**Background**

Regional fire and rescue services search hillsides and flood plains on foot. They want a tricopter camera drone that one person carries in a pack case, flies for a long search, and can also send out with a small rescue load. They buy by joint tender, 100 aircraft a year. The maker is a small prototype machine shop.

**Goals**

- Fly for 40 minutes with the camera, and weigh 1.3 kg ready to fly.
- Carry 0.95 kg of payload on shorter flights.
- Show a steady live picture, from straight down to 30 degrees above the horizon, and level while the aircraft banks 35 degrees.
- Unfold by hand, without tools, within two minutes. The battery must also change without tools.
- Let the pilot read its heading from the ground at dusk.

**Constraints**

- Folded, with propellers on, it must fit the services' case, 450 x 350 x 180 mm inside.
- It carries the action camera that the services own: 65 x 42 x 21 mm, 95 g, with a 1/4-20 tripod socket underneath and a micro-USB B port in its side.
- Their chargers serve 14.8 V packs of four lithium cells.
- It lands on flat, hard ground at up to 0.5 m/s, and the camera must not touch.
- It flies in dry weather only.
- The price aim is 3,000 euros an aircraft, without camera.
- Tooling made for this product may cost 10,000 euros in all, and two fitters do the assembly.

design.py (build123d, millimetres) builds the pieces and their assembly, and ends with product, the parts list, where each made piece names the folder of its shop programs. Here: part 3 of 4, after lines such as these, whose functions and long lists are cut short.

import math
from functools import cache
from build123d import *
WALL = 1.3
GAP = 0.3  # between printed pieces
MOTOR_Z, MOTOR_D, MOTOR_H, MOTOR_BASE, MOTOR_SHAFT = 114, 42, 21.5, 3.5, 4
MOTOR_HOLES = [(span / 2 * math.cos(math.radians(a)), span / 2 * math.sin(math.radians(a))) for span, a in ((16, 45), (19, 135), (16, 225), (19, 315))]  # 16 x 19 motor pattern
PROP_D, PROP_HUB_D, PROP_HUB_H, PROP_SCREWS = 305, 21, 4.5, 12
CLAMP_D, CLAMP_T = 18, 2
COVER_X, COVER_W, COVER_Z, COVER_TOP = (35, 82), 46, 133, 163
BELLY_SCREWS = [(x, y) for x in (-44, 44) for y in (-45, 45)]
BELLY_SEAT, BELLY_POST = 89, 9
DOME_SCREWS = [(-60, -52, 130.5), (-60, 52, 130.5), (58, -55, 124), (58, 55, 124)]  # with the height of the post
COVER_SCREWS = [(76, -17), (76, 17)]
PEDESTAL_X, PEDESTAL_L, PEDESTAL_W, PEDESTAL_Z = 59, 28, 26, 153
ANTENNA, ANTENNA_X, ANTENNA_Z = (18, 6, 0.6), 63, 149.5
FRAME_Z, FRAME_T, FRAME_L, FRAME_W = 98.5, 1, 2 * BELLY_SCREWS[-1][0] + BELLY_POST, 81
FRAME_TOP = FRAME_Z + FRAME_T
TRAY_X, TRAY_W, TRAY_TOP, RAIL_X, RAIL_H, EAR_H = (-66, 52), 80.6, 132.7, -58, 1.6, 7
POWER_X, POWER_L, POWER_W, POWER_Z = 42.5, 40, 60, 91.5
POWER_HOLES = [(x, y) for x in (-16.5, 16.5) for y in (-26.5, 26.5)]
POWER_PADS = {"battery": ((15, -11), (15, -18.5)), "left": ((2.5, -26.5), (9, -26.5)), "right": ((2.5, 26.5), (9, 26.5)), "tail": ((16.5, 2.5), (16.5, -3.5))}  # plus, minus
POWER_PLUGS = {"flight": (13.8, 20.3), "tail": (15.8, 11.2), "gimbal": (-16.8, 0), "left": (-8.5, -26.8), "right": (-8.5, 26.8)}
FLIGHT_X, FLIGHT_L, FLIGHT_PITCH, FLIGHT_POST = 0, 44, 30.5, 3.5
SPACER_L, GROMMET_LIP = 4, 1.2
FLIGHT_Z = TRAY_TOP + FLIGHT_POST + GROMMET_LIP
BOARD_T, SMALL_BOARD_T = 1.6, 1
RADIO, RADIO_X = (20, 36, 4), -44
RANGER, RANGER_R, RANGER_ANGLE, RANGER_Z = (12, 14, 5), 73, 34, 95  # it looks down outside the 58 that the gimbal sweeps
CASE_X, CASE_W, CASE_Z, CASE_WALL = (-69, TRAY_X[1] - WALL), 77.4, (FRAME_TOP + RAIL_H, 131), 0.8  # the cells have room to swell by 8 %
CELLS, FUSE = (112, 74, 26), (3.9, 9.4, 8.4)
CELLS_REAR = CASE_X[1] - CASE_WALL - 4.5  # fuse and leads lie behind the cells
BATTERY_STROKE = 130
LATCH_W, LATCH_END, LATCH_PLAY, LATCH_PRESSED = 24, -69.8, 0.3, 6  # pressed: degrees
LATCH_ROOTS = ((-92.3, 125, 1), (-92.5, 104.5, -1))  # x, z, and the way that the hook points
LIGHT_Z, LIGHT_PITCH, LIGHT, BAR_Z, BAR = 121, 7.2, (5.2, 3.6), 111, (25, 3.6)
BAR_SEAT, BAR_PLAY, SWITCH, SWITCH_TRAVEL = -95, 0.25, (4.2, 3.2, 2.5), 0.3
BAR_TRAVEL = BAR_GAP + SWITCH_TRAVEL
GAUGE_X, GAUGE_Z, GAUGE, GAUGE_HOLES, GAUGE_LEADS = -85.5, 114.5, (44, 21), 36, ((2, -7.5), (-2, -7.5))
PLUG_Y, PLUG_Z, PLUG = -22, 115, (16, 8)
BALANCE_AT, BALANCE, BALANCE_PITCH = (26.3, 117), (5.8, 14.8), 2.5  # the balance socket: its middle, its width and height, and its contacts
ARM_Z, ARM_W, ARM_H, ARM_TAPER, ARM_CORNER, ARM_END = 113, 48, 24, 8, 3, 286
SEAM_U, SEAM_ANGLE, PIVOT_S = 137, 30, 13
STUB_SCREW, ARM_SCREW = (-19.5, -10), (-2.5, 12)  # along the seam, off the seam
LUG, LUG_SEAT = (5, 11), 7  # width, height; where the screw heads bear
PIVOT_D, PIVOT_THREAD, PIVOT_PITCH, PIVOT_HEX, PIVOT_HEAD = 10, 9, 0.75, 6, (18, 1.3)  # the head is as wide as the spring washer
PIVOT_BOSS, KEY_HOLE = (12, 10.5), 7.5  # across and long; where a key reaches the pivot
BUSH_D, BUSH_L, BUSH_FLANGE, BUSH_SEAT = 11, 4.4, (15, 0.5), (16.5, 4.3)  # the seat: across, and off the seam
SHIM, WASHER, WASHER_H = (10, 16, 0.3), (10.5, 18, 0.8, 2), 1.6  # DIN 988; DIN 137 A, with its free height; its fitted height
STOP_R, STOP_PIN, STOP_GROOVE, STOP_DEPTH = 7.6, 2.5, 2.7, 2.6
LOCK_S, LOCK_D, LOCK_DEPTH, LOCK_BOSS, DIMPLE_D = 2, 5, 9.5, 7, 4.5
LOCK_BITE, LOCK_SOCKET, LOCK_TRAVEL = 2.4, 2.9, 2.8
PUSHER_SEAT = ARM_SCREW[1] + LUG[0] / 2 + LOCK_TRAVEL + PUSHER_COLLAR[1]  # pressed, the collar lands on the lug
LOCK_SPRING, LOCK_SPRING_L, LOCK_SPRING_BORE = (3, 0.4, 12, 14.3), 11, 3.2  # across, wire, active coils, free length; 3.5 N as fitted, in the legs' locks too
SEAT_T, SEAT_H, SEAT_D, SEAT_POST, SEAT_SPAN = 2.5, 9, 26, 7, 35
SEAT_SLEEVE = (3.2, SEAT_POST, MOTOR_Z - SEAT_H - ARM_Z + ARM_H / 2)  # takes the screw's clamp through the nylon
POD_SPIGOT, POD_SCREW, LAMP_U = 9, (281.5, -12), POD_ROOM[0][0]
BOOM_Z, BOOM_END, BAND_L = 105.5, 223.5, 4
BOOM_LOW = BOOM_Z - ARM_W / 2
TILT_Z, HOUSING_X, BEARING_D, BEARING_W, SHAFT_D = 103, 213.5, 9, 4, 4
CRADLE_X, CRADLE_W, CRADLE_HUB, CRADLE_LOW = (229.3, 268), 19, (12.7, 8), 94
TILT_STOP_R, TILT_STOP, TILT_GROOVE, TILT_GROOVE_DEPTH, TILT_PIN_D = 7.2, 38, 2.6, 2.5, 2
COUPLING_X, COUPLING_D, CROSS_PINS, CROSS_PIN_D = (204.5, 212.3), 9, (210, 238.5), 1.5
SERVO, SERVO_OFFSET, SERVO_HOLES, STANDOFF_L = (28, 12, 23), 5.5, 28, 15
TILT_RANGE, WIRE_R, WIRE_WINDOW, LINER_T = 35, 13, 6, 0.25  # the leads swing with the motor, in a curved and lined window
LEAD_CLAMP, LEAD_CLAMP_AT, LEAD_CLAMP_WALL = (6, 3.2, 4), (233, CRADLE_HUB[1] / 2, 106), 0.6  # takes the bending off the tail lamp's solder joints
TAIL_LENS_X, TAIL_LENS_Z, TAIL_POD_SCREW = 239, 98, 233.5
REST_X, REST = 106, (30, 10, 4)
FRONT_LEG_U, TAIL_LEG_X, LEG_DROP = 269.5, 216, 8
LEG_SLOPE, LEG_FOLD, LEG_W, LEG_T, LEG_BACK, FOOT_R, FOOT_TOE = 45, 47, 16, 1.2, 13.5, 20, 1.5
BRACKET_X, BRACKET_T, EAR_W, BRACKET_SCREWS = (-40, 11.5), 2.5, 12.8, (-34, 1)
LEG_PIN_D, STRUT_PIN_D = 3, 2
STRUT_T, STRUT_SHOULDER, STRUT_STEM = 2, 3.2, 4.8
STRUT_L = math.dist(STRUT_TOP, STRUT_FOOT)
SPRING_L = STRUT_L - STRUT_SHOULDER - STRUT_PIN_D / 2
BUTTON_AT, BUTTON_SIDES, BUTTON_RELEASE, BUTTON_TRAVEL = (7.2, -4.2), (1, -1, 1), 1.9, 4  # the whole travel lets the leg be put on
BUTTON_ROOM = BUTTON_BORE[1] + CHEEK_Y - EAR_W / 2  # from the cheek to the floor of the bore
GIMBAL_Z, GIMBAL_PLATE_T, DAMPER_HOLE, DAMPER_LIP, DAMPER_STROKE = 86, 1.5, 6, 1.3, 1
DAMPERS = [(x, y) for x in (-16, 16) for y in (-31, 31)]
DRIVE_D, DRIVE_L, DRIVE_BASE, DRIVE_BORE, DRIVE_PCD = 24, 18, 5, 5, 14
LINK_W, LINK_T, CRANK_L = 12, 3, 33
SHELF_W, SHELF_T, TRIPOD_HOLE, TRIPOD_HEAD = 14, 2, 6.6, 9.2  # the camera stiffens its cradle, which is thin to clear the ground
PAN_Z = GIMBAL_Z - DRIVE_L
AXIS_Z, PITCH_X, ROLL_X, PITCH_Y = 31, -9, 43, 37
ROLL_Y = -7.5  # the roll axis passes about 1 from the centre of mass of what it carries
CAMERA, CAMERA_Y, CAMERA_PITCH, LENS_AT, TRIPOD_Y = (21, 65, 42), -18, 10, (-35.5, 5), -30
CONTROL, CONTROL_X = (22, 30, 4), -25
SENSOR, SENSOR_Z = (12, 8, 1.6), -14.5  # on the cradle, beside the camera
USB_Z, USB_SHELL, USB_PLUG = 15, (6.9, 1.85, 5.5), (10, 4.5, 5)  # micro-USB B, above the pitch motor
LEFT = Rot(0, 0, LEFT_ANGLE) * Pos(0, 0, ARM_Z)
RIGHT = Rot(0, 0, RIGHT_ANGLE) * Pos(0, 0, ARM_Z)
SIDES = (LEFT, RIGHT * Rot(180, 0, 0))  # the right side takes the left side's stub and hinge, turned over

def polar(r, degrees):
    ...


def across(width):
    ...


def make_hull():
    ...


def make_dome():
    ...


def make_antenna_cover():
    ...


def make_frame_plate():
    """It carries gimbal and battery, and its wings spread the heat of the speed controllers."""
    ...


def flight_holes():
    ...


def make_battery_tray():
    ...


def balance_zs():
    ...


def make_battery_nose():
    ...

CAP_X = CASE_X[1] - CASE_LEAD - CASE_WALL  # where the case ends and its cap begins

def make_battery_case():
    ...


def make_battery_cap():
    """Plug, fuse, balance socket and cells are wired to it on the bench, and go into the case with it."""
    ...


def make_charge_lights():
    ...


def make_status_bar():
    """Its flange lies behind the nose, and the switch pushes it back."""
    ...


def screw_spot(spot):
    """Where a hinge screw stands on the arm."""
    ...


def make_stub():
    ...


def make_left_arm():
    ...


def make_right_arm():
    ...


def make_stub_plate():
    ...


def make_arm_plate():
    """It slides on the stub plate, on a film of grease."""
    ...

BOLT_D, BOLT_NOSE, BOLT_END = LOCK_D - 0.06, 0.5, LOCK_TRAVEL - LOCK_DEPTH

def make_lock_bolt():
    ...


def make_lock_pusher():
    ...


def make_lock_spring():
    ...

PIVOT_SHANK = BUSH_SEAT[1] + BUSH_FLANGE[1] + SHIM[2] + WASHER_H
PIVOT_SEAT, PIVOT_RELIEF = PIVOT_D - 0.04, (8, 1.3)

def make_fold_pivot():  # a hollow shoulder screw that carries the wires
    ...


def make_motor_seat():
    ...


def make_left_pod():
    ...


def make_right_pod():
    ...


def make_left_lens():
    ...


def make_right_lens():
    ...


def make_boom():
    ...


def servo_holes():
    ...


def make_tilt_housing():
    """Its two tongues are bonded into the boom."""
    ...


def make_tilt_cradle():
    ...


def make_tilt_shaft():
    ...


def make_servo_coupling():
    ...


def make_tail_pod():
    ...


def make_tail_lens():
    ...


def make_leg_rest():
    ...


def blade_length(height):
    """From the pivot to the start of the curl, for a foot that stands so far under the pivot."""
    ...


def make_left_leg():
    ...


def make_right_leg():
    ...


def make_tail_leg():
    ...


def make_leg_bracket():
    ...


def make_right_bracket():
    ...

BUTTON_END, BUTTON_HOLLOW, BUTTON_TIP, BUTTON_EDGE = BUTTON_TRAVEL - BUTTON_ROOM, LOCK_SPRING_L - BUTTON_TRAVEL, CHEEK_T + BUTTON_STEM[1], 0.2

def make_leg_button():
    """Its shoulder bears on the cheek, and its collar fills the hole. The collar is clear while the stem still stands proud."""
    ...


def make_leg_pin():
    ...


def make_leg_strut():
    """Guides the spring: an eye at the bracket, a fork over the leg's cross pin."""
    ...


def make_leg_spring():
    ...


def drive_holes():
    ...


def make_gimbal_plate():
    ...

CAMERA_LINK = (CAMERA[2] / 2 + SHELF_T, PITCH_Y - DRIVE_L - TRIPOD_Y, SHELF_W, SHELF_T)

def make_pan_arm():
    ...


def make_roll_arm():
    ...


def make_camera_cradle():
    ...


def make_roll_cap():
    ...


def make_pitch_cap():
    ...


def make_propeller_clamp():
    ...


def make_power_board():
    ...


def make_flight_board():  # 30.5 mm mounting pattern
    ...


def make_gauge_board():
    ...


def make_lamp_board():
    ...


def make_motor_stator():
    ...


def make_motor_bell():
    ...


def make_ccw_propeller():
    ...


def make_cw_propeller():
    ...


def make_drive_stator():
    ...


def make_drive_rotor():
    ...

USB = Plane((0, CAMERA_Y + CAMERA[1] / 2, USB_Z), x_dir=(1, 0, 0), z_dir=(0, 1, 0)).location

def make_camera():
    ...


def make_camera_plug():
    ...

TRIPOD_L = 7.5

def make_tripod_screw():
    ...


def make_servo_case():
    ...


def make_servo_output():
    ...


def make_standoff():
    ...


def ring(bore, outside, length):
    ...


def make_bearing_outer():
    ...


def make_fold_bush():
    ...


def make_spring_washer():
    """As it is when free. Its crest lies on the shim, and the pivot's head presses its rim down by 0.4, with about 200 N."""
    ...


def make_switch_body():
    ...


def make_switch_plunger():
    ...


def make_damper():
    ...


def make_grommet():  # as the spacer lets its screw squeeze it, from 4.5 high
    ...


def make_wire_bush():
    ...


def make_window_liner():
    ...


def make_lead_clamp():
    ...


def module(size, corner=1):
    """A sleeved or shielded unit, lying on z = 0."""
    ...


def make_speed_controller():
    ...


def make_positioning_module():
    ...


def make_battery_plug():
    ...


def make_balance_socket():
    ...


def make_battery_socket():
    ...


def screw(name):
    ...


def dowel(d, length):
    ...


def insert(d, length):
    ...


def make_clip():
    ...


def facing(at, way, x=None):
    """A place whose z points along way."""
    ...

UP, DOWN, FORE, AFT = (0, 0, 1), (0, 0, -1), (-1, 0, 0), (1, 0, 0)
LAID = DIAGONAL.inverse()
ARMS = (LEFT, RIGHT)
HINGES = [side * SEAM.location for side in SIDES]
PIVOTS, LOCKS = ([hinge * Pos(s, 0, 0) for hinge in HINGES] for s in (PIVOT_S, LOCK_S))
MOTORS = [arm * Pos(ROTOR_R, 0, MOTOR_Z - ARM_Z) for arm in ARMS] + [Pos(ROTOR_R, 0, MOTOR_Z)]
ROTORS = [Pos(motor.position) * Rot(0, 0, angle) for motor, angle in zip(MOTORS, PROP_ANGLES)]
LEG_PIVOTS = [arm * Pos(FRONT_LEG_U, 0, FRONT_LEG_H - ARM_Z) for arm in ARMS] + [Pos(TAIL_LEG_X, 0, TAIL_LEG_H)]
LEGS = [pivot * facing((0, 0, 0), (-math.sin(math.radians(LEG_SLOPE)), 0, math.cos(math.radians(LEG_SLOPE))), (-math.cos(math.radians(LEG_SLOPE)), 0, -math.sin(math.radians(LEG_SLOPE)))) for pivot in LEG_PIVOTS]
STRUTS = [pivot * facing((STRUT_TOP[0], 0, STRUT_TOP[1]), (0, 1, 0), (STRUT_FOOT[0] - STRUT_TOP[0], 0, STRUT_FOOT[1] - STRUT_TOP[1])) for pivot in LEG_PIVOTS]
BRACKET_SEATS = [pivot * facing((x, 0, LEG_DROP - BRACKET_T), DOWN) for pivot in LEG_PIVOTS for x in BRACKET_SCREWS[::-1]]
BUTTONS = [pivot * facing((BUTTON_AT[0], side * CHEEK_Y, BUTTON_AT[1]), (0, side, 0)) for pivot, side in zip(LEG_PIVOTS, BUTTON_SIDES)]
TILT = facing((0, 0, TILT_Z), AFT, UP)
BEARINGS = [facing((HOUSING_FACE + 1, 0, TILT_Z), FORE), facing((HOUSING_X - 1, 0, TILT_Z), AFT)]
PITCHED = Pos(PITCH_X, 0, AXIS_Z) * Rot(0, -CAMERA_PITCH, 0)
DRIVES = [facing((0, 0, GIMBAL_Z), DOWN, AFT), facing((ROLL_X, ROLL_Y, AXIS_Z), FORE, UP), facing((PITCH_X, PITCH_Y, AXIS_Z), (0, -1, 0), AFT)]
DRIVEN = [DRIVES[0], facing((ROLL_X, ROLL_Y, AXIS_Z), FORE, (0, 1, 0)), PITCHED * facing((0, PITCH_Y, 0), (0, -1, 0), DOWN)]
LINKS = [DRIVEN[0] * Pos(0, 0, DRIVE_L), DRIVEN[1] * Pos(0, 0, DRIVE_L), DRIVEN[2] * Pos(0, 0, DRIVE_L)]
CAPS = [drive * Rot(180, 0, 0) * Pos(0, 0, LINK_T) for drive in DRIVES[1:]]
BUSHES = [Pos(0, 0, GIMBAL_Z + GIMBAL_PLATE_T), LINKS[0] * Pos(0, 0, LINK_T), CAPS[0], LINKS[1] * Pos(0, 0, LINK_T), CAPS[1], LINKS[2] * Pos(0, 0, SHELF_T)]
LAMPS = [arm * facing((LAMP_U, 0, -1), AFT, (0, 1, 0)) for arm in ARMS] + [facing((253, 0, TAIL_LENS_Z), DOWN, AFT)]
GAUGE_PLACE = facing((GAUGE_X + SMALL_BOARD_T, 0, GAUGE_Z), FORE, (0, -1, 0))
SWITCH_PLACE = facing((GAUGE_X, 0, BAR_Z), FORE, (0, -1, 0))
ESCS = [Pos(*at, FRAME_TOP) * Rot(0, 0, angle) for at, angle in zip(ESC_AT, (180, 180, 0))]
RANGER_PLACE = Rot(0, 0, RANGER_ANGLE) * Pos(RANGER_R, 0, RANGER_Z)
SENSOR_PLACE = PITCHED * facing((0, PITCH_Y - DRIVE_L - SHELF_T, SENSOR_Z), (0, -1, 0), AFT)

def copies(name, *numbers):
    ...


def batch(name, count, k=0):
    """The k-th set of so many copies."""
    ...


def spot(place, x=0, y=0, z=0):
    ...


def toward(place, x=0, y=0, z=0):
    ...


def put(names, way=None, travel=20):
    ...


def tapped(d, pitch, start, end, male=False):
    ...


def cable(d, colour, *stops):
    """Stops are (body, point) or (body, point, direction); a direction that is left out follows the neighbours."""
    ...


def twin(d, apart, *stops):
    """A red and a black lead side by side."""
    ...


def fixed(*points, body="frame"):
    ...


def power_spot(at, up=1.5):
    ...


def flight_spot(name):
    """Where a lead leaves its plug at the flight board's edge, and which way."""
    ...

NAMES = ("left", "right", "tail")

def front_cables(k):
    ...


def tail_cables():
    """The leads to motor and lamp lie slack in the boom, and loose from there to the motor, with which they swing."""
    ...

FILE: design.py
def body_cables():
    for pad, colour, y in zip(POWER_PADS["battery"], ("red", "black"), (PLUG_Y + 3.5, PLUG_Y - 3.5)):
        yield cable(3.4, colour, *fixed((TRAY_X[1] + 10, y, PLUG_Z, *AFT), (TRAY_X[1] + 20.5, y, 104.5, *DOWN), (*power_spot(pad, 1.7), -1, 0.6, 0)))
    for colour, (x, y) in zip(("red", "black"), GAUGE_LEADS):
        yield cable(1.4, colour, *fixed((CELLS_REAR - CELLS[0], -x, 110, *FORE), (*spot(GAUGE_PLACE, x, y), *FORE), body="battery"))
    plug = PLUG[0] / 2 - 1.5
    for colour, ends in (("red", (20, FUSE[1] / 2)), ("red", (-FUSE[1] / 2, PLUG_Y + plug)), ("black", (-35, PLUG_Y - plug))):
        yield cable(3.4, colour, *fixed(*((CELLS_REAR + 1.7, y, PLUG_Z) for y in ends), body="battery"))
    for z in balance_zs():
        yield cable(1.1, "white", *fixed((CELLS_REAR, BALANCE_AT[0], z, *AFT), (CAP_X, BALANCE_AT[0], z, *AFT), body="battery"))
    yield from twin(1.6, (0, 1.8, 0), *fixed(flight_spot("power"), (45, 14, 139), (56.3, 19, 127), (*power_spot(POWER_PLUGS["flight"], 3), *DOWN)))
    yield from twin(1.4, (0, 1.5, 0), *fixed(flight_spot("positioning"), (48, -2, 142), (PEDESTAL_X, 0, PEDESTAL_Z, *UP)))
    yield from twin(1.4, (0, 1.5, 0), *fixed(flight_spot("radio"), (RADIO_X + RADIO[0] / 2, 0, TRAY_TOP + 2.5, *FORE)))
    yield from twin(1.4, (1.5, 0, 0), *fixed(flight_spot("ranger"), (18, 34, 138), (46, 43, 131), (*spot(RANGER_PLACE, z=RANGER[2]), *DOWN)))
    for s in (-1, 1):
        yield cable(1.1, "black", *fixed((RADIO_X + RADIO[0] / 2, s * 15, TRAY_TOP + 2, *AFT), (-20, s * 26, 143), (24, s * 24, 145), (50, s * 6, 145), (60, s * 5, 148.5), (ANTENNA_X, s * PEDESTAL_W / 2, ANTENNA_Z, 0, s, 0)))


def gimbal_cables():
    rear, z = CONTROL_X + CONTROL[0] / 2, GIMBAL_Z + GIMBAL_PLATE_T + CONTROL[2] - 1
    yield from twin(1.4, (0, 1.5, 0), *fixed((*power_spot(POWER_PLUGS["gimbal"]), *FORE), (5, 7, 93), (rear, 9, z, *FORE)))
    yield from twin(1, (1.1, 0, 0), *fixed((CONTROL_X + 2, -11, GIMBAL_Z + GIMBAL_PLATE_T, *DOWN), (-18, -9.5, GIMBAL_Z - 3.5), (*polar(DRIVE_D / 2, 210), GIMBAL_Z - 3, 1, 0.5, 0)))

    under, behind = PAN_Z - LINK_T - 3, ROLL_X + LINK_T + 3

    def from_controller(y):
        return fixed((rear, y, z + 0.5, *AFT), (-5, y, z + 1, *AFT))

    def through_pan(x, y):
        return fixed((x, y, GIMBAL_Z + 1, *DOWN)) + fixed((x, y, PAN_Z - 1.5, *DOWN), (4.5 + x, y, under + x, *AFT), (14, y - 2, under + x + 0.5, 1, -0.2, 0), body="pan")

    def through_roll(side):
        y = ROLL_Y + side
        return (fixed((33, 8.6 + y, under - 1), (43, 9.5 + y, 54), (48.5, 5 + y, 48), (behind - 0.5, y, 41.5, *DOWN), (behind, y, AXIS_Z + 4.5, *DOWN), (ROLL_X + 1, y, AXIS_Z, *FORE), body="pan")
                + fixed((ROLL_X - DRIVE_L - 1.5, ROLL_Y + side / 2, AXIS_Z + side, *FORE), (19.3, ROLL_Y + 4.5, AXIS_Z + side, 0, 1, 0), body="roll"))

    def through_pitch(side):
        out = PITCH_Y + LINK_T + 2.5
        return fixed((20, 26, AXIS_Z + 7.5 + side), (16, 37.5, AXIS_Z + 9 + side), (9, out, AXIS_Z + 4 + side), (2, out, AXIS_Z + side, *FORE), (PITCH_X + 4, out, AXIS_Z + side, *FORE), (PITCH_X, PITCH_Y + 1.5, AXIS_Z + side, 0, -1, 0), body="roll")

    def on_cradle(*points):
        return [("pitch", spot(PITCHED, *p[:3]), *([toward(PITCHED, *p[3:])] if p[3:] else [])) for p in points]

    gap, flank_y = PITCH_Y - DRIVE_L - SHELF_T - 1.6, CAMERA_Y + CAMERA[1] / 2
    yield cable(1, "black", *from_controller(-1), *through_pan(-0.4, -1), *fixed((33, ROLL_Y - 1, 57), (ROLL_X - 2.5, ROLL_Y, AXIS_Z + DRIVE_D / 2, *DOWN), body="pan"))
    yield cable(1, "black", *from_controller(0), *through_pan(-0.4, 0), *through_roll(-1), *fixed((20.5, 27, AXIS_Z - 1, 0, 1, 0), (14, 34.5, AXIS_Z, *FORE), (PITCH_X + DRIVE_D / 2, PITCH_Y - 2.5, AXIS_Z, *FORE), body="roll"))
    yield cable(1, "black", *from_controller(1), *through_pan(-0.4, 1), *through_roll(0), *through_pitch(-0.5), *on_cradle((0, gap + 3.2, 0.6, 0, -1, 0), (0, gap, -3, *DOWN), (0, gap + 0.6, SENSOR_Z + SENSOR[1] / 2, *DOWN)))
    yield cable(1, "black", *fixed((RADIO_X, -RADIO[1] / 2, TRAY_TOP + 2, 0, -1, 0), (-41, -39.5, 135.5), (-36, -42.5, 124), (-30, -42.5, 106), (-22, -42, 96), (-6, -39, 93.5), (2, -22, 93), (4, -6, 93)), *through_pan(0.6, 0), *through_roll(0.9), *through_pitch(0.5),
                *on_cradle((-0.7, gap + 3.2, -0.4, 0, -1, 0), (2.5, gap, 1.5, 1, 0, 0.6), (10.5, gap, 8.5), (9, gap + 0.5, USB_Z - 0.7), (USB_PLUG[0] / 2, flank_y + USB_PLUG[2] / 2, USB_Z, *FORE)))


def sole(k):
    """Where a foot stands."""
    x, z = polar(FOOT_R, LEG_SLOPE - 90)
    return spot(LEGS[k], blade_length(LEG_PIVOTS[k].position.Z) + x, 0, FOOT_R - LEG_BACK + z)


def leg_steps(k):
    pivot, n = LEG_PIVOTS[k], k + 1
    side, along, out = toward(pivot, y=1), toward(STRUTS[k], x=1), toward(BUTTONS[k], z=1)
    return [put(BRACKETS[k], DOWN), put(LEG_SCREWS[k], DOWN), put(f"Leg strut-{n}", along), put(f"Strut pin-{n}", side), put(f"Leg spring-{n}", along, 30), put(f"Lock spring-{n}", out), put(f"Leg button-{n}", out),
            {"group": f"{NAMES[k]} leg", "steps": [put(LEG_COPIES[k]), put(f"Spring pin-{n}", side)]}, put(f"@{NAMES[k]} leg", along, 40) | {"aside": {f"Leg button-{n}": [-BUTTON_TRAVEL * c for c in out]}},
            put(f"Leg pin-{n}", toward(pivot, y=-1), 25), put(f"Leg clip-{n}", DOWN, 8)]


def arm_steps(k):
    name, n, out = NAMES[k], k + 1, toward(ARMS[k], x=1)
    outer = toward(HINGES[k], z=1)
    screws = lambda what: [put(f"{what}-{2 * k + j + 1}", toward(SIDES[k], z=2 * j - 1)) for j in (0, 1)]
    return [put(f"Stub-{n}", out, 50),
            {"group": f"{name} arm plate", "steps": [put(f"Arm plate-{n}"), put(f"Fold bush-{n}", outer)]},
            {"group": f"{name} hinge", "steps": [put(f"Stub plate-{n}"), put(f"Stop pin-{n}", outer), put(BOLT_SPRINGS[k], outer), put(f"Lock bolt-{n}", outer), put(f"@{name} arm plate", outer),
                                                 put(f"Shim-{n}", outer), put(f"Spring washer-{n}", outer), put(f"Fold pivot-{n}", outer, 25), put(f"Wire sleeve-{n}", outer, 25)]},
            put(f"@{name} hinge", out, 110), *screws("Stub screw"), put(f"Lock pusher-{n}", outer),
            {"group": f"{name} tube", "steps": [put(f"{name.title()} arm-1"), put(batch("Seat sleeve", 2, k), DOWN)]}, put(f"@{name} tube", outer, 50), *screws("Arm screw"),
            {"group": f"{name} motor", "steps": [put([f"Motor stator-{n}", f"Motor bell-{n}"]), put(f"Motor seat-{n}", DOWN), put(batch("Motor screw", 4, k), DOWN)]}, put(f"@{name} motor", UP, 35),
            {"group": f"{name} pod", "steps": [put(f"{name.title()} pod-1"), {"put": [f"Lamp board-{n}"], "path": [[7 * c for c in out], [0, 0, -25]]}, put(f"{name.title()} lens-1", DOWN, 25)]}, put(f"@{name} pod", out), put(f"Pod screw-{n}", DOWN),
            *leg_steps(k)]


PROPELLERS = ("CCW propeller-1", "CW propeller-1", "CCW propeller-2")
LEG_COPIES = ("Left leg-1", "Right leg-1", "Tail leg-1")
BRACKETS = ("Leg bracket-1", "Right bracket-1", "Leg bracket-2")
LEG_SCREWS = (copies("Leg screw", 1, 2), copies("Leg screw", 3, 4), ["Leg screw-5", "Boom screw-1"])
BOLT_SPRINGS = copies("Lock spring", 4, 5)
LATCHES = ("top latch", "low latch")
LOCKED = {  # the screws that take thread locker, by the piece that they go into
    **{f"Motor stator-{k + 1}": batch("Motor screw", 4, k) for k in range(3)}, **{f"Motor bell-{k + 1}": batch("Propeller screw", 2, k) for k in range(3)},
    **{f"Stub plate-{k + 1}": [f"Fold pivot-{k + 1}", *batch("Stub screw", 2, k)] for k in range(2)}, **{f"Arm plate-{k + 1}": batch("Arm screw", 2, k) for k in range(2)},
    **{f"Motor seat-{k + 1}": LEG_SCREWS[k] for k in range(2)}, "Tilt housing-1": ["Leg screw-5", *batch("Servo standoff", 2)], "Boom insert-1": ["Boom screw-1"], "Tilt cradle-1": ["Tail pod screw-1"],
    **{f"Servo standoff-{n}": [f"Servo screw-{n}"] for n in (1, 2)}, **{f"Gimbal rotor-{k + 1}": batch("Link screw", 3, k) for k in range(3)},
    "Gimbal stator-1": batch("Pan screw", 3), "Gimbal stator-2": batch("Cap screw", 3), "Gimbal stator-3": batch("Cap screw", 3, 1)}
LEG_CARRIERS = ("left arm", "right arm", "frame")
PARKED = 64  # the blades lie along the seam while an arm folds
FOLDED = {"left fold": 180, "right fold": 180}
FREED = {"left release": LOCK_BITE, "right release": LOCK_BITE}
PACKED = {"left rotor": PARKED, "right rotor": PARKED, **FREED, **FOLDED}  # the arms fold before their legs, because a folded foot reaches over the seam

if __name__ == "__main__":
    stub, stub_plate, arm_plate, pivot, seat = make_stub(), make_stub_plate(), make_arm_plate(), make_fold_pivot(), make_motor_seat()
    stator, bell, ccw, clamp = make_motor_stator(), make_motor_bell(), make_ccw_propeller(), make_propeller_clamp()

    bracket, leg_pin, strut, spring, button, lock_spring = make_leg_bracket(), make_leg_pin(), make_leg_strut(), make_leg_spring(), make_leg_button(), make_lock_spring()
    drive_stator, drive_rotor, spacer = make_drive_stator(), make_drive_rotor(), ring(2.1, 3, SPACER_L)
    bush, bolt, pusher = make_fold_bush(), make_lock_bolt(), make_lock_pusher()
    washer, shim, seat_sleeve = make_spring_washer(), ring(*SHIM), ring(*SEAT_SLEEVE)
    sleeve, wire_bush = ring(PIVOT_HEX - 1, PIVOT_HEX, 20), make_wire_bush()
    outer_ring, inner_ring, standoff, damper, grommet, clip = make_bearing_outer(), ring(SHAFT_D, 5.6, BEARING_W), make_standoff(), make_damper(), make_grommet(), make_clip()
    lamp, esc, antenna, m2_insert, m25_insert = make_lamp_board(), make_speed_controller(), module(ANTENNA), insert(2, 3), insert(2.5, 4)
    stop_pin, top_pin, foot_pin, cross_pin = dowel(STOP_PIN, 8), dowel(STRUT_PIN_D, 12), ring(1.2, STRUT_PIN_D, LEG_W), ring(0.9, CROSS_PIN_D, 8)
    assembly = Compound(children=[
        LAID * make_hull(),  # Hull-1
        LAID * make_dome(),  # Dome-1
        Pos() * make_antenna_cover(),  # Antenna cover-1
        Pos(0, 0, FRAME_Z) * make_frame_plate(),  # Frame plate-1
        Pos() * make_battery_tray(),  # Battery tray-1
        *[Pos(x, y, z) * m2_insert for x, y, z in DOME_SCREWS],  # Dome insert
        *[Pos(x, y, z + 1.5) * screw("ISO7045 M2x5") for x, y, z in DOME_SCREWS],  # Dome screw
        *[Pos(x, y, FRAME_TOP) * Rot(180, 0, 0) * m25_insert for x, y in BELLY_SCREWS],  # Tray insert
        *[facing((x, y, BELLY_SEAT), DOWN) * screw("ISO4762 M2.5x16") for x, y in BELLY_SCREWS],  # Belly screw
        *[facing((x, y, COVER_Z - WALL), DOWN) * screw("TAPPING 2.2x6.5") for x, y in COVER_SCREWS],  # Cover screw
        Pos(POWER_X, 0, POWER_Z) * make_power_board(),  # Power board-1
        *[Pos(POWER_X + x, y, POWER_Z) * m2_insert for x, y in POWER_HOLES],  # Power insert
        *[Pos(POWER_X + x, y, POWER_Z + BOARD_T) * screw("ISO7045 M2x4") for x, y in POWER_HOLES],  # Power screw
        Pos(FLIGHT_X, 0, FLIGHT_Z) * make_flight_board(),  # Flight board-1
        *[Pos(x, y, FLIGHT_Z) * grommet for x, y in flight_holes()],  # Grommet
        *[Pos(x, y, FLIGHT_Z - GROMMET_LIP) * m2_insert for x, y in flight_holes()],  # Flight insert
        *[Pos(x, y, FLIGHT_Z - GROMMET_LIP) * spacer for x, y in flight_holes()],  # Spacer
        *[Pos(x, y, FLIGHT_Z - GROMMET_LIP + SPACER_L) * screw("ISO7045 M2x8") for x, y in flight_holes()],  # Flight screw
        *[place * esc for place in ESCS],  # Speed controller
        Pos(RADIO_X, 0, TRAY_TOP) * module(RADIO),  # Radio-1
        *[facing((ANTENNA_X, y, ANTENNA_Z), (0, y, 0), AFT) * antenna for y in across(PEDESTAL_W)],  # Antenna
        Pos(PEDESTAL_X, 0, PEDESTAL_Z) * make_positioning_module(),  # Positioning module-1
        RANGER_PLACE * module(RANGER),  # Laser ranger-1
        Pos() * make_battery_socket(),  # Battery socket-1
        Pos() * make_battery_nose(),  # Battery nose-1
        Pos() * make_battery_case(),  # Battery case-1
        Pos() * make_battery_cap(),  # Battery cap-1
        Pos(CELLS_REAR - CELLS[0] / 2, 0, CASE_Z[0] + CASE_WALL) * module(CELLS, 3),  # Cells-1
        Pos(CASE_X[1] - CASE_WALL - FUSE[0] / 2, 0, PLUG_Z - FUSE[2] / 2) * module(FUSE, 0.4),  # Pack fuse-1
        Pos() * make_battery_plug(),  # Battery plug-1
        Pos() * make_balance_socket(),  # Balance socket-1
        Pos() * make_charge_lights(),  # Charge lights-1
        Pos() * make_status_bar(),  # Status bar-1
        GAUGE_PLACE * make_gauge_board(),  # Gauge board-1
        SWITCH_PLACE * make_switch_body(),  # Switch body-1
        SWITCH_PLACE * make_switch_plunger(),  # Switch plunger-1
        *[facing((GAUGE_X + SMALL_BOARD_T, y, GAUGE_Z), AFT) * screw("TAPPING 2.2x6.5") for y in across(GAUGE_HOLES)],  # Gauge screw
        *[side * stub for side in SIDES],  # Stub
        *[hinge * stub_plate for hinge in HINGES],  # Stub plate
        *[hinge * arm_plate for hinge in HINGES],  # Arm plate
        *[place * Rot(180, 0, 0) * pivot for place in PIVOTS],  # Fold pivot
        *[place * Pos(0, 0, BUSH_SEAT[1] + BUSH_FLANGE[1]) * Rot(180, 0, 0) * bush for place in PIVOTS],  # Fold bush
        *[place * Pos(0, 0, BUSH_SEAT[1] + BUSH_FLANGE[1]) * shim for place in PIVOTS],  # Shim
        *[place * Pos(0, 0, PIVOT_SHANK - WASHER_H) * washer for place in PIVOTS],  # Spring washer
        *[place * Pos(0, 0, -PIVOT_BOSS[1] - 0.4) * sleeve for place in PIVOTS],  # Wire sleeve
        *[place * Pos(0, y, STOP_DEPTH - 0.2 - 8) * stop_pin for place, y in zip(PIVOTS, (STOP_R, -STOP_R))],  # Stop pin
        *[place * bolt for place in LOCKS],  # Lock bolt
        *[place * pusher for place in LOCKS],  # Lock pusher
        *[side * Pos(screw_spot(STUB_SCREW)) * facing((0, 0, z), (0, 0, z)) * screw("ISO7045 M2x6") for side in SIDES for z in across(2 * LUG_SEAT)],  # Stub screw
        *[side * Pos(screw_spot(ARM_SCREW)) * facing((0, 0, z), (0, 0, z)) * screw("ISO7045 M2x6") for side in SIDES for z in across(2 * LUG_SEAT)],  # Arm screw
        LEFT * make_left_arm(),  # Left arm-1
        RIGHT * make_right_arm(),  # Right arm-1
        LEFT * make_left_pod(),  # Left pod-1
        RIGHT * make_right_pod(),  # Right pod-1
        LEFT * make_left_lens(),  # Left lens-1
        RIGHT * make_right_lens(),  # Right lens-1
        *[side * facing((*POD_SCREW, z), (0, 0, z)) * screw("TAPPING 2.2x6.5") for side, z in zip(SIDES, across(ARM_H))],  # Pod screw
        *[place * lamp for place in LAMPS],  # Lamp board
        *[motor * seat for motor in MOTORS[:2]],  # Motor seat
        *[place * Pos(x, 0, LEG_DROP) * seat_sleeve for place in LEG_PIVOTS[:2] for x in BRACKET_SCREWS],  # Seat sleeve
        *[motor * stator for motor in MOTORS],  # Motor stator
        *[motor * facing((x, y, -SEAT_T), DOWN) * screw("ISO7380 M3x6") for motor in MOTORS for x, y in MOTOR_HOLES],  # Motor screw
        *[rotor * bell for rotor in ROTORS],  # Motor bell
        *[rotor * Pos(0, 0, MOTOR_H) * ccw for rotor in ROTORS[::2]],  # CCW propeller
        ROTORS[1] * Pos(0, 0, MOTOR_H) * make_cw_propeller(),  # CW propeller-1
        *[rotor * Pos(0, 0, MOTOR_H + PROP_HUB_H) * clamp for rotor in ROTORS],  # Propeller clamp
        *[rotor * Pos(x, 0, MOTOR_H + PROP_HUB_H + CLAMP_T) * screw("ISO4762 M3x10") for rotor in ROTORS for x in across(PROP_SCREWS)],  # Propeller screw
        Pos() * make_boom(),  # Boom-1
        facing((TAIL_LEG_X + BRACKET_SCREWS[0], 0, BOOM_LOW), DOWN) * insert(3, 4),  # Boom insert-1
        Pos(REST_X, 0, BOOM_LOW) * make_leg_rest(),  # Leg rest-1
        Pos() * make_tilt_housing(),  # Tilt housing-1
        Pos() * make_window_liner(),  # Window liner-1
        *[place * outer_ring for place in BEARINGS],  # Bearing outer ring
        *[place * inner_ring for place in BEARINGS],  # Bearing inner ring
        TILT * make_tilt_shaft(),  # Tilt shaft-1
        TILT * make_servo_coupling(),  # Servo coupling-1
        Pos() * make_tilt_cradle(),  # Tilt cradle-1
        Pos(*LEAD_CLAMP_AT) * make_lead_clamp(),  # Lead clamp-1
        *[facing((x, -4, TILT_Z), (0, 1, 0)) * cross_pin for x in CROSS_PINS],  # Cross pin
        facing((CRADLE_X[0] + 4.2, 0, TILT_Z + TILT_STOP_R), FORE) * dowel(TILT_PIN_D, 8),  # Tilt stop pin-1
        Pos() * make_servo_case(),  # Servo case-1
        TILT * make_servo_output(),  # Servo output-1
        *[facing((HOUSING_X, 0, z), FORE) * standoff for z in servo_holes()],  # Servo standoff
        *[facing((HOUSING_X - STANDOFF_L - 1.5, 0, z), FORE) * screw("ISO4762 M2x6") for z in servo_holes()],  # Servo screw
        Pos() * make_tail_pod(),  # Tail pod-1
        Pos() * make_tail_lens(),  # Tail lens-1
        facing((TAIL_POD_SCREW, 0, CRADLE_LOW - 2), DOWN) * screw("ISO7045 M2x6"),  # Tail pod screw-1
        *[place * bracket for place in LEG_PIVOTS[::2]],  # Leg bracket
        LEG_PIVOTS[1] * make_right_bracket(),  # Right bracket-1
        *[place * screw("ISO7380 M3x10") for place in BRACKET_SEATS[:-1]],  # Leg screw
        BRACKET_SEATS[-1] * screw("ISO7380 M3x6"),  # Boom screw-1
        *[place * button for place in BUTTONS],  # Leg button
        *[place * Pos(0, 0, -depth) * lock_spring for places, depth in ((BUTTONS, BUTTON_ROOM), (LOCKS, LOCK_DEPTH)) for place in places],  # Lock spring
        LEGS[0] * make_left_leg(),  # Left leg-1
        LEGS[1] * make_right_leg(),  # Right leg-1
        LEGS[2] * make_tail_leg(),  # Tail leg-1
        *[place * facing((0, -LEG_W / 2, 0), (0, 1, 0)) * leg_pin for place in LEG_PIVOTS],  # Leg pin
        *[place * facing((0, LEG_W / 2 + 0.15, 0), (0, 1, 0), UP) * clip for place in LEG_PIVOTS],  # Leg clip
        *[place * Pos(0, 0, -STRUT_T / 2) * strut for place in STRUTS],  # Leg strut
        *[place * facing((STRUT_SHOULDER, 0, 0), AFT) * spring for place in STRUTS],  # Leg spring
        *[place * Pos(0, 0, -6) * top_pin for place in STRUTS],  # Strut pin
        *[place * Pos(STRUT_L, 0, -LEG_W / 2) * foot_pin for place in STRUTS],  # Spring pin
        Pos(0, 0, GIMBAL_Z) * make_gimbal_plate(),  # Gimbal plate-1
        *[place * wire_bush for place in BUSHES],  # Wire bush
        *[Pos(x, y, GIMBAL_Z + GIMBAL_PLATE_T) * damper for x, y in DAMPERS],  # Damper
        Pos(CONTROL_X, 0, GIMBAL_Z + GIMBAL_PLATE_T) * module(CONTROL),  # Gimbal controller-1
        *[place * drive_stator for place in DRIVES],  # Gimbal stator
        *[place * drive_rotor for place in DRIVEN],  # Gimbal rotor
        LINKS[0] * make_pan_arm(),  # Pan arm-1
        LINKS[1] * make_roll_arm(),  # Roll arm-1
        LINKS[2] * make_camera_cradle(),  # Camera cradle-1
        CAPS[0] * make_roll_cap(),  # Roll cap-1
        CAPS[1] * make_pitch_cap(),  # Pitch cap-1
        *[Pos(x, y, GIMBAL_Z + GIMBAL_PLATE_T) * screw("ISO7045 M2x5") for x, y in drive_holes()],  # Pan screw
        *[place * Pos(x, y, 2) * screw("ISO7045 M2x8") for place in CAPS for x, y in drive_holes()],  # Cap screw
        *[place * Pos(x, y, thick) * screw("ISO7045 M2x6") for place, thick in zip(LINKS, (LINK_T, LINK_T, SHELF_T)) for x, y in drive_holes()],  # Link screw
        PITCHED * make_camera(),  # Camera-1
        PITCHED * USB * make_camera_plug(),  # Camera plug-1
        SENSOR_PLACE * module(SENSOR),  # Gimbal sensor-1
        PITCHED * facing((0, TRIPOD_Y, -CAMERA_LINK[0]), DOWN) * make_tripod_screw(),  # Tripod screw-1
    ])

    CARBON, GLOSS, ANODISED, STAINLESS = "#3a3d42 paint", "#101012 paint", "#1c1c1e anodised", "stainless steel"
    PRINTED, ALLOY, STRONG, SHEET = "PA12", "aluminium 6061-T6", "aluminium 7075-T6", "aluminium 5052-H32"
    made = lambda name, material, finish, **more: {name: {"folder": name.lower().replace(" ", "_"), "material": material, "finish": finish, **more}}
    unit = lambda name, bought, finish, grams, **more: {name: {"bought": bought, "finish": finish, "grams": grams, **more}}
    black = lambda bought, *names: {name: {"bought": bought, "finish": "blackened steel"} for name in names}
    MOTOR = "brushless outrunner motor 4006, 900 rpm/V, 14.8 V, 20 A"
    DRIVE = "hollow-shaft gimbal motor 24 x 18 with magnetic encoder and stop, 14.8 V 0.5 A"
    SERVO_NAME = "digital metal-gear servo 23 x 12 x 28, 250:1, 6 V 1.5 A, 0.45 N m"
    BEARING_NAME, SWITCH_NAME = "flanged ball bearing F684ZZ 4 x 9 x 4", "tactile switch 4.2 x 3.2 x 2.5, 4 N"

    product = {
        "name": "YI Erida camera tricopter",
        "yearly": 100,
        "pieces": {
            **made("Hull", PRINTED, CARBON), **made("Dome", PRINTED, CARBON), **made("Antenna cover", "resin", "#77797c clear plastic"),
            **made("Frame plate", SHEET, ANODISED), **made("Battery tray", PRINTED, "grey plastic"),
            **made("Battery nose", PRINTED, CARBON), **made("Battery case", PRINTED, "black plastic"), **made("Battery cap", PRINTED, "black plastic"),
            **made("Charge lights", "resin", "white plastic"), **made("Status bar", "resin", "#20d050 plastic"),
            **made("Stub", PRINTED, CARBON), **made("Left arm", PRINTED, CARBON), **made("Right arm", PRINTED, CARBON), **made("Boom", PRINTED, CARBON),
            **made("Stub plate", ALLOY, ANODISED, threads=[tapped(PIVOT_THREAD, PIVOT_PITCH, (PIVOT_S, 0, 0), (PIVOT_S, 0, -PIVOT_BOSS[1]))]), **made("Arm plate", ALLOY, ANODISED),
            **made("Fold pivot", STRONG, ANODISED, threads=[tapped(PIVOT_THREAD, PIVOT_PITCH, (0, 0, PIVOT_RELIEF[1]), (0, 0, PIVOT_BOSS[1]), True)]),
            **made("Lock bolt", "stainless steel 303", STAINLESS), **made("Lock pusher", STRONG, ANODISED),
            **made("Motor seat", ALLOY, ANODISED), **made("Propeller clamp", SHEET, ANODISED),
            **made("Left pod", PRINTED, GLOSS), **made("Right pod", PRINTED, GLOSS), **made("Tail pod", PRINTED, GLOSS),
            **made("Left lens", "resin", "#f4fbff plastic"), **made("Right lens", "resin", "#f4fbff plastic"), **made("Tail lens", "resin", "#ff3b3b plastic"),
            **made("Tilt housing", ALLOY, ANODISED), **made("Tilt cradle", ALLOY, ANODISED), **made("Tilt shaft", "stainless steel 420", STAINLESS), **made("Servo coupling", ALLOY, "aluminium"),
            **made("Left leg", STRONG, ANODISED), **made("Right leg", STRONG, ANODISED), **made("Tail leg", STRONG, ANODISED), **made("Leg bracket", ALLOY, ANODISED), **made("Right bracket", ALLOY, ANODISED),
            **made("Leg pin", "stainless steel 303", "blackened steel"), **made("Leg button", "stainless steel 303", "blackened steel"), **made("Lock spring", "stainless steel 304", STAINLESS),
            **made("Leg strut", STRONG, ANODISED), **made("Leg spring", "spring steel", "blackened steel"), **made("Leg rest", PRINTED, "black plastic"),
            **made("Gimbal plate", SHEET, ANODISED), **made("Pan arm", SHEET, ANODISED), **made("Roll arm", SHEET, ANODISED), **made("Camera cradle", SHEET, ANODISED),
            **made("Roll cap", PRINTED, "black plastic"), **made("Pitch cap", PRINTED, "black plastic"),
            **made("Power board", "FR4", "green"), **made("Flight board", "FR4", "green"), **made("Gauge board", "FR4", "green"), **made("Lamp board", "FR4", "white"),
            **unit("Motor stator", MOTOR, "#161616 paint", 32, threads=[tapped(3, 0.5, (x, y, 0), (x, y, 4.2)) for x, y in MOTOR_HOLES]),
            **unit("Motor bell", MOTOR, GLOSS, 23, threads=[tapped(3, 0.5, (x, 0, MOTOR_H), (x, 0, MOTOR_H - 4.1)) for x in across(PROP_SCREWS)]),
            **unit("CCW propeller", "carbon propeller 12 x 4 CCW", "#55585d paint", 13), **unit("CW propeller", "carbon propeller 12 x 4 CW", "#55585d paint", 13),
            **unit("Speed controller", "brushless speed controller 30 A, 2 to 4 cells, with current sensor and limit set to 20 A, bullet sockets and heat spreader", "black plastic", 7),
            **unit("Servo case", SERVO_NAME, "black plastic", 17), **unit("Servo output", SERVO_NAME, "steel", 1),
            **unit("Gimbal stator", DRIVE, ANODISED, 11, threads=[tapped(2, 0.4, (x, y, 0), (x, y, 4.6)) for x, y in drive_holes()]),
            **unit("Gimbal rotor", DRIVE, ANODISED, 9, threads=[tapped(2, 0.4, (x, y, DRIVE_L), (x, y, DRIVE_L - 4.6)) for x, y in drive_holes()]),
            **unit("Gimbal controller", "three-axis gimbal controller module, 14.8 V 1.5 A", "blue plastic", 4), **unit("Gimbal sensor", "six-axis inertial sensor module for the gimbal controller, 3.3 V", "black plastic", 0.4),
            **unit("Camera plug", "right-angle micro-USB B plug, slim", "black plastic", 0.6), **unit("Switch body", SWITCH_NAME, "steel", 0.06), **unit("Switch plunger", SWITCH_NAME, "black plastic", 0.01),
            **unit("Camera", "YI 4K action camera 65 x 42 x 21, with its own battery", "#242426 plastic", 95, threads=[tapped(6.35, 1.27, (0, TRIPOD_Y, -CAMERA[2] / 2), (0, TRIPOD_Y, 6 - CAMERA[2] / 2))]),
            **unit("Tripod screw", "countersunk camera screw 1/4-20 x 7.5", "blackened steel", 1.8, threads=[tapped(6.35, 1.27, (0, 0, -1.5), (0, 0, -TRIPOD_L), True)]),
            **unit("Cells", "lithium pouch pack 4S 14.8 V 6700 mAh with protection board, balance leads and thermistor", "aluminium", 455), **unit("Pack fuse", "high-current fuse 60 A 32 V, 9.4 x 8.4 x 3.9", "white plastic", 1),
            **unit("Balance socket", "five-pole balance socket, 2.5 mm pitch, with shrouded female contacts", "white plastic", 1),
            **unit("Battery plug", "two-pole plug 60 A, with shrouded female contacts", "yellow plastic", 2), **unit("Battery socket", "two-pole blade socket 60 A", "yellow plastic", 3),
            **unit("Radio", "2.4 and 5 GHz video and control link module with USB camera input, 5 V 0.5 A", "steel", 5), **unit("Antenna", "flexible dual-band antenna 18 x 6", "black plastic", 0.3),
            **unit("Positioning module", "satellite positioning and compass module with 25 mm patch, 5 V", "#b8a06a plastic", 13),
            **unit("Laser ranger", "laser ranging module, 5 V", "black plastic", 2),
            **unit("Damper", "silicone ball damper 12 x 11", "black rubber", 0.9, material="silicone"), **unit("Grommet", "silicone grommet 3 x 4 x 4.5", "blue rubber", 0.1, material="silicone"), **unit("Spacer", "spacer tube 2.1 x 3 x 4", "brass", 0.1),
            **unit("Wire sleeve", "PTFE shrink sleeve 6 x 20", "white plastic", 0.4, material="PTFE"), **unit("Wire bush", "nylon cable bush 5", "black plastic", 0.1, material="PA6"),
            **unit("Window liner", "self-adhesive nylon harness tape 4 x 0.25", "black plastic", 0.1, material="PA6"), **unit("Lead clamp", "self-adhesive nylon cable clamp for 2 mm", "black plastic", 0.1, material="PA6"),
            **unit("Seat sleeve", "spacer tube 3.2 x 7 x 4", "aluminium", 0.33, material=ALLOY), **unit("Shim", "shim ring DIN 988 10 x 16 x 0.3", "steel", 0.3, material="spring steel"),
            **unit("Bearing outer ring", BEARING_NAME, "steel", 0.7), **unit("Bearing inner ring", BEARING_NAME, "steel", 0.3),
            **unit("Fold bush", "flanged polymer bush 10 x 11 x 4.4, flange 15 x 0.5", "#50524a plastic", 0.3, material="acetal (POM)"),
            **unit("Spring washer", "curved spring washer DIN 137 A 10, 10.5 x 18 x 0.8", "blackened steel", 1.1, material="spring steel", flexible=True),
            **unit("Servo standoff", "hexagon standoff M2 x 15, male and female", "aluminium", 0.4, threads=[tapped(2, 0.4, (0, 0, 0), (0, 0, -4), True), tapped(2, 0.4, (0, 0, STANDOFF_L), (0, 0, STANDOFF_L - 6))]),
            **unit("Cross pin", "slotted spring pin ISO 8752 1.5 x 8", "blackened steel", 0.1, material="spring steel"),
            **unit("Spring pin", "slotted spring pin ISO 8752 2 x 16", "blackened steel", 0.25, material="spring steel"),
            **black("ISO7045 M2x5", "Dome screw", "Pan screw"), **black("ISO7045 M2x4", "Power screw"), **black("ISO7045 M2x8", "Cap screw", "Flight screw"),
            **black("ISO7045 M2x6", "Stub screw", "Arm screw", "Tail pod screw", "Link screw"), **black("ISO4762 M2x6", "Servo screw"),
            **black("ISO4762 M2.5x16", "Belly screw"), **black("TAPPING 2.2x6.5", "Cover screw", "Gauge screw", "Pod screw"),
            **black("ISO7380 M3x6", "Motor screw", "Boom screw"), **black("ISO7380 M3x10", "Leg screw"), **black("ISO4762 M3x10", "Propeller screw"),
            **{name: {"bought": "INSERT M2x3"} for name in ("Dome insert", "Power insert", "Flight insert")}, "Tray insert": {"bought": "INSERT M2.5x4"}, "Boom insert": {"bought": "INSERT M3x4"},
            **unit("Stop pin", "hardened dowel pin ISO 8734 2.5 x 8", "steel", 0.3, material="bearing steel 100Cr6"), **unit("Tilt stop pin", "hardened dowel pin ISO 8734 2 x 8", "steel", 0.2, material="bearing steel 100Cr6"),
            "Strut pin": {"bought": "ISO2338 2x12"}, **black("DIN6799 2.3", "Leg clip"),
        },
        "bodies": {
            "frame": ["Hull-1"],
            "battery": ["Battery case-1", "Battery cap-1", "Battery nose-1", "Cells-1", "Pack fuse-1", "Battery plug-1", "Balance socket-1", "Charge lights-1", "Gauge board-1", "Switch body-1", *batch("Gauge screw", 2)],
            "gauge key": ["Status bar-1"], "gauge switch": ["Switch plunger-1"],
            **{f"{name} button": [f"Leg button-{k + 1}"] for k, name in enumerate(NAMES)},
            **{f"{name} arm": [f"{name.title()} {piece}-1" for piece in ("arm", "pod", "lens")] + [f"{piece}-{k + 1}" for piece in ("Arm plate", "Fold bush", "Pod screw", "Lamp board", "Motor seat", "Motor stator", "Strut pin", "Lock spring")]
               + [BRACKETS[k], *LEG_SCREWS[k], *batch("Seat sleeve", 2, k), *batch("Arm screw", 2, k), *batch("Motor screw", 4, k)] for k, name in enumerate(NAMES[:2])},
            **{f"{name} lock": [f"Lock bolt-{k + 1}", BOLT_SPRINGS[k]] for k, name in enumerate(NAMES[:2])}, **{f"{name} release": [f"Lock pusher-{k + 1}"] for k, name in enumerate(NAMES[:2])},
            **{f"{name} rotor": [f"Motor bell-{k + 1}", PROPELLERS[k], f"Propeller clamp-{k + 1}", *batch("Propeller screw", 2, k)] for k, name in enumerate(NAMES)},
            **{f"{name} leg": [LEG_COPIES[k], *(f"{piece}-{k + 1}" for piece in ("Leg pin", "Leg clip", "Spring pin"))] for k, name in enumerate(NAMES)},
            **{f"{name} strut": [f"Leg strut-{k + 1}", f"Leg spring-{k + 1}"] for k, name in enumerate(NAMES)},
            "tail tilt": ["Tilt cradle-1", "Lead clamp-1", "Tilt shaft-1", "Servo coupling-1", "Servo output-1", "Tilt stop pin-1", "Tail pod-1", "Tail lens-1", "Tail pod screw-1", "Lamp board-3", "Motor stator-3", *batch("Motor screw", 4, 2), *batch("Cross pin", 2), *batch("Bearing inner ring", 2)],
            "pan": ["Gimbal rotor-1", "Pan arm-1", "Gimbal stator-2", *copies("Wire bush", 2, 3), "Roll cap-1", *batch("Cap screw", 3), *batch("Link screw", 3)],
            "roll": ["Gimbal rotor-2", "Roll arm-1", "Gimbal stator-3", "Pitch cap-1", *copies("Wire bush", 4, 5), *batch("Cap screw", 3, 1), *batch("Link screw", 3, 1)],
            "pitch": ["Gimbal rotor-3", "Camera cradle-1", "Camera-1", "Camera plug-1", "Gimbal sensor-1", "Tripod screw-1", "Wire bush-6", *batch("Link screw", 3, 2)],
        },
        "joins": [
            # The knurled inserts are melted into the nylon, not pressed cold
            *[[name, "Hull-1", "press"] for name in batch("Dome insert", 4) + batch("Power insert", 4)],
            *[[name, "Battery tray-1", "press"] for name in batch("Tray insert", 4) + batch("Flight insert", 4)], ["Boom insert-1", "Boom-1", "press"],
            # Epoxy
            *[[name, "Hull-1", "glue"] for name in ("Stub-1", "Stub-2", "Boom-1")], ["Leg rest-1", "Boom-1", "glue"], ["Tilt housing-1", "Boom-1", "glue"], ["Battery socket-1", "Battery tray-1", "glue"],
            *[[name, "Battery nose-1", "glue"] for name in ("Battery case-1", "Charge lights-1")],
            *[[name, "Battery cap-1", "glue"] for name in ("Battery case-1", "Pack fuse-1", "Battery plug-1", "Balance socket-1")],
            *[[name, f"{side} arm-1", "glue"] for k, side in enumerate(("Left", "Right")) for name in batch("Seat sleeve", 2, k)],
            *[join for n, side in ((1, "Left"), (2, "Right")) for join in ([f"Stub plate-{n}", f"Stub-{n}", "glue"], [f"Arm plate-{n}", f"{side} arm-1", "glue"])],
            *[[f"{side} lens-1", f"{side} pod-1", "glue"] for side in ("Left", "Right", "Tail")],
            *[[name, f"{link_name}-1", "glue"] for name, link_name in zip(batch("Wire bush", 6), ("Gimbal plate", "Pan arm", "Pan arm", "Roll arm", "Roll arm", "Camera cradle"))],
            *[[name, "Dome-1", "glue"] for name in ("Positioning module-1", "Antenna-1", "Antenna-2")], *[[name, "Frame plate-1", "glue"] for name in batch("Speed controller", 3)],
            ["Laser ranger-1", "Hull-1", "glue"], ["Radio-1", "Battery tray-1", "glue"], ["Cells-1", "Battery case-1", "glue"], ["Gimbal controller-1", "Gimbal plate-1", "glue"], ["Gimbal sensor-1", "Camera cradle-1", "glue"],
            ["Window liner-1", "Tilt housing-1", "glue"], ["Lead clamp-1", "Tilt cradle-1", "glue"],
            *[[f"Lamp board-{k + 1}", f"{name.title()} pod-1", "glue"] for k, name in enumerate(NAMES)],
            *[[screw_name, holder, "glue"] for holder, names in LOCKED.items() for screw_name in names],
            # Lips and nibs
            *[[name, plate, "snap"] for name in batch("Damper", 4) for plate in ("Frame plate-1", "Gimbal plate-1")], *[[name, "Flight board-1", "snap"] for name in batch("Grommet", 4)],
            ["Camera plug-1", "Camera-1", "snap"],
            # Reflow solder
            ["Switch body-1", "Gauge board-1", "solder"],
            # Dowels, bushes and bearings in reamed holes
            *[[f"Stop pin-{n}", f"Stub plate-{n}", "press"] for n in (1, 2)], *[[f"Strut pin-{k + 1}", BRACKETS[k], "press"] for k in range(3)], ["Tilt stop pin-1", "Tilt cradle-1", "press"],
            *[[name, "Tilt housing-1", "press"] for name in batch("Bearing outer ring", 2)], *[[f"Fold bush-{n}", f"Arm plate-{n}", "press"] for n in (1, 2)],
            # Slotted pins are sold 0.2 to 0.4 oversize, and drawn as fitted
            *[[f"Spring pin-{k + 1}", LEG_COPIES[k], "press"] for k in range(3)], ["Cross pin-1", "Servo coupling-1", "press"], ["Cross pin-2", "Tilt cradle-1", "press"],
            # The sleeve is shrunk on its wires, and lies snug in the pivot
            *[[f"Wire sleeve-{n}", f"Fold pivot-{n}", "press"] for n in (1, 2)],
        ],
        "limbs": [{"name": name, "of": "Battery nose-1", "box": [[-100, -LATCH_W / 2 - 0.2, min(z, z + 11 * way)], [LATCH_END + GAP, LATCH_W / 2 + 0.2, max(z, z + 11 * way)]], "at": [x, 0, z], "axis": [0, way, 0], "range": [0, LATCH_PRESSED]}
                  for name, (x, z, way) in zip(LATCHES, LATCH_ROOTS)],
        "joints": [
            {"name": "battery", "type": "slide", "on": "frame", "moves": "battery", "at": [0, 0, sum(CASE_Z) / 2], "axis": FORE, "range": [0, BATTERY_STROKE], "comes_out": True,
             "after": dict.fromkeys(LATCHES, LATCH_PRESSED), "holds_by": ["Battery nose-1", "Dome-1"]},
            *[{"name": name, "type": "slide", "on": "battery", "moves": name, "at": [x, 0, BAR_Z], "axis": AFT, "range": [0, travel]} for name, x, travel in (("gauge key", BAR_SEAT - 2, BAR_TRAVEL), ("gauge switch", GAUGE_X - SWITCH[2] + 1, SWITCH_TRAVEL))],
            *[{"name": f"{name} button", "type": "slide", "on": LEG_CARRIERS[k], "moves": f"{name} button", "at": spot(BUTTONS[k], z=BUTTON_END / 2), "axis": toward(BUTTONS[k], z=-1), "range": [0, BUTTON_TRAVEL]} for k, name in enumerate(NAMES)],
            *[{"name": f"{name} fold", "type": "hinge", "on": "frame", "moves": f"{name} arm", "at": spot(PIVOTS[k]), "axis": toward(PIVOTS[k], z=1 - 2 * k), "range": [0, 180],
               "after": {f"{name} rotor": PARKED, f"{name} release": LOCK_BITE}, "lifted": True, "holds_by": [f"Lock bolt-{k + 1}", f"Arm plate-{k + 1}"]} for k, name in enumerate(NAMES[:2])],

            *[{"name": f"{name} {body}", "type": "slide", "on": carrier, "moves": f"{name} {body}", "at": spot(LOCKS[k], z=z), "axis": toward(LOCKS[k], z=-1), "range": [0, LOCK_TRAVEL]}
              for k, name in enumerate(NAMES[:2]) for body, carrier, z in (("lock", "frame", BOLT_END / 2), ("release", f"{name} arm", PUSHER_SEAT))],
            {"name": "tail tilt", "type": "hinge", "on": "frame", "moves": "tail tilt", "at": [BOOM_END, 0, TILT_Z], "axis": AFT, "range": [-TILT_RANGE, TILT_RANGE]},
            *[{"name": f"{name} rotor", "type": "hinge", "on": carrier, "moves": f"{name} rotor", "at": spot(MOTORS[k], z=MOTOR_H / 2), "axis": DOWN if name == "right" else UP}
              for k, (name, carrier) in enumerate(zip(NAMES, ("left arm", "right arm", "tail tilt")))],
            *[{"name": f"{name} leg", "type": "hinge", "on": LEG_CARRIERS[k], "moves": f"{name} leg", "at": spot(LEG_PIVOTS[k]), "axis": toward(LEG_PIVOTS[k], y=1), "range": [0, LEG_FOLD],
               "after": {f"{name} button": BUTTON_RELEASE, **(PACKED if name != "tail" else {})}, "lifted": True, "holds_by": [f"Leg button-{k + 1}", LEG_COPIES[k]]} for k, name in enumerate(NAMES)],
            *[{"name": f"{name} strut", "type": "hinge", "on": LEG_CARRIERS[k], "moves": f"{name} strut", "at": spot(STRUTS[k]), "axis": toward(STRUTS[k], z=1)} for k, name in enumerate(NAMES)],
            {"name": "pan", "type": "hinge", "on": "frame", "moves": "pan", "at": spot(DRIVES[0], z=DRIVE_L / 2), "axis": UP, "range": [-60, 60]},
            {"name": "roll", "type": "hinge", "on": "pan", "moves": "roll", "at": spot(DRIVES[1], z=DRIVE_L / 2), "axis": AFT, "range": [-40, 40]},
            {"name": "pitch", "type": "hinge", "on": "roll", "moves": "pitch", "at": spot(DRIVES[2], z=DRIVE_L / 2), "axis": [0, 1, 0], "range": [CAMERA_PITCH - 90, CAMERA_PITCH + 35]},
        ],
        "stops": [
            *[{"joint": f"{name} fold", "at": at, "between": [f"Arm plate-{k + 1}", f"Stop pin-{k + 1}"]} for k, name in enumerate(NAMES[:2]) for at in (0, 180)],
            *[{"joint": f"{name} leg", "at": at, "between": [LEG_COPIES[k], BRACKETS[k]]} for k, name in enumerate(NAMES) for at in (0, LEG_FOLD)],
            *[{"joint": f"{name} button", "at": at, "between": [f"Leg button-{k + 1}", other]} for k, name in enumerate(NAMES) for at, other in ((0, LEG_COPIES[k]), (BUTTON_TRAVEL, BRACKETS[k]))],
            *[{"joint": f"{name} release", "at": at, "between": [f"Lock pusher-{k + 1}", other]} for k, name in enumerate(NAMES[:2]) for at, other in ((0, f"{name.title()} arm-1"), (LOCK_TRAVEL, f"Arm plate-{k + 1}"))],
            *[{"joint": "gauge key", "at": at, "between": ["Status bar-1", other]} for at, other in ((0, "Battery nose-1"), (BAR_TRAVEL, "Switch body-1"))],
            {"joint": "battery", "at": 0, "between": ["Battery cap-1", "Battery tray-1"]},
        ],
        "followers": [*[{"joint": f"{name} lock", "between": [f"Lock bolt-{k + 1}", f"Lock pusher-{k + 1}", f"Arm plate-{k + 1}"], "toward": -1} for k, name in enumerate(NAMES[:2])],
                      {"joint": "gauge switch", "between": ["Switch plunger-1", "Status bar-1"], "toward": -1}],
        "loops": [{"type": "slot", "between": [f"{name} strut", f"{name} leg"], "at": spot(STRUTS[k], STRUT_L), "axis": toward(STRUTS[k], z=1), "along": toward(STRUTS[k], x=1)} for k, name in enumerate(NAMES)],
        "springs": [
            *[{"copy": f"Leg spring-{k + 1}", "from": [f"{name} strut", spot(STRUTS[k], STRUT_SHOULDER)], "to": [f"{name} leg", spot(STRUTS[k], STRUT_SHOULDER + SPRING_L)]} for k, name in enumerate(NAMES)],
            *[{"copy": f"Lock spring-{k + 1}", "from": [LEG_CARRIERS[k], spot(BUTTONS[k], z=-BUTTON_ROOM)], "to": [f"{name} button", spot(BUTTONS[k], z=LOCK_SPRING_L - BUTTON_ROOM)]} for k, name in enumerate(NAMES)],
            *[{"copy": BOLT_SPRINGS[k], "from": ["frame", spot(LOCKS[k], z=-LOCK_DEPTH)], "to": [f"{name} lock", spot(LOCKS[k], z=LOCK_SPRING_L - LOCK_DEPTH)]} for k, name in enumerate(NAMES[:2])],
        ],
        "drives": [
            # 0.0106 N m a ampere: 15 A rated and 20 A peak; 13,300 rpm unloaded
            *[{"joint": f"{name} rotor", "by": [f"Motor stator-{k + 1}", f"Motor bell-{k + 1}"], "rated": 0.16, "peak": 0.21, "speed": 79800} for k, name in enumerate(NAMES)],
            {"joint": "tail tilt", "by": ["Servo case-1", "Servo output-1"], "rated": 0.3, "peak": 0.45, "speed": 600},
            *[{"joint": name, "by": [f"Gimbal stator-{k + 1}", f"Gimbal rotor-{k + 1}"], "rated": 0.03, "peak": 0.05, "speed": 90} for k, name in enumerate(("pan", "roll", "pitch"))],
        ],
        "tools": [{"on": "Frame plate-1", "at": [0, 0, FRAME_Z], "payload_kg": 0.95}, {"on": "Camera-1", "at": spot(PITCHED, -CAMERA[0] / 2, *LENS_AT), "payload_kg": 0}],
        "balances": True,
        # Rails. Pack, 14.8 V, 11 A in hover and 48 A for seconds: cells with their protection board, 60 A fuse, plug and socket, 12 AWG thin-wall pair, power board.
        #   Pulling the battery out cuts everything; in flight the stop is by disarming.
        #   14.8 V: power board, 16 AWG thin-wall pairs, three 30 A speed controllers, three 18 AWG thin-wall phases with bullet plugs to each motor.
        #     Each controller measures its motor's current and holds it to 20 A, whatever the throttle. That is 13 N at 7,400 rpm and 10.2 V, and takes 15 A from a sagging pack.
        #   14.8 V, 1.5 A: power board, a 2 A fuse, doubled plug contacts, two leads and a signal core, gimbal controller; one multi-core lead to each gimbal motor and its encoder, and one to the sensor on the cradle, through the hollow shafts.
        #   6 V, 2 A: the power board's second regulator, three-core lead, tilt servo.
        #   5 V, 2 A: the power board's first regulator; a six-core lead to the flight board, which feeds radio, positioning module and ranger; a fast 0.5 A fuse, then a twin lead to each lamp.
        #   3.3 V: the flight board's own regulator.
        #   Gauge, in the battery: its own 0.25 A fuse and regulator. It sleeps on about 10 microamperes, and the key lights it for 5 s.
        # Signals. The flight board reaches each speed controller by a twin lead, servo and gimbal by way of the power board; the radio reaches its antennas by coaxial leads,
        #   and takes the video from the camera by a USB lead through the hollow shafts.
        "cables": [*body_cables(), *front_cables(0), *front_cables(1), *tail_cables(), *gimbal_cables()],
        "order": [
            # The supply leads of speed controllers and battery socket are soldered to the power board on the bench. Lamps and servo are plugged in while the hull is still open.
            put("Hull-1"), put(batch("Dome insert", 4) + batch("Power insert", 4), UP), put("Power board-1", UP, 50), put(batch("Power screw", 4), UP), put("Laser ranger-1", UP, 60),
            *arm_steps(0), *arm_steps(1),
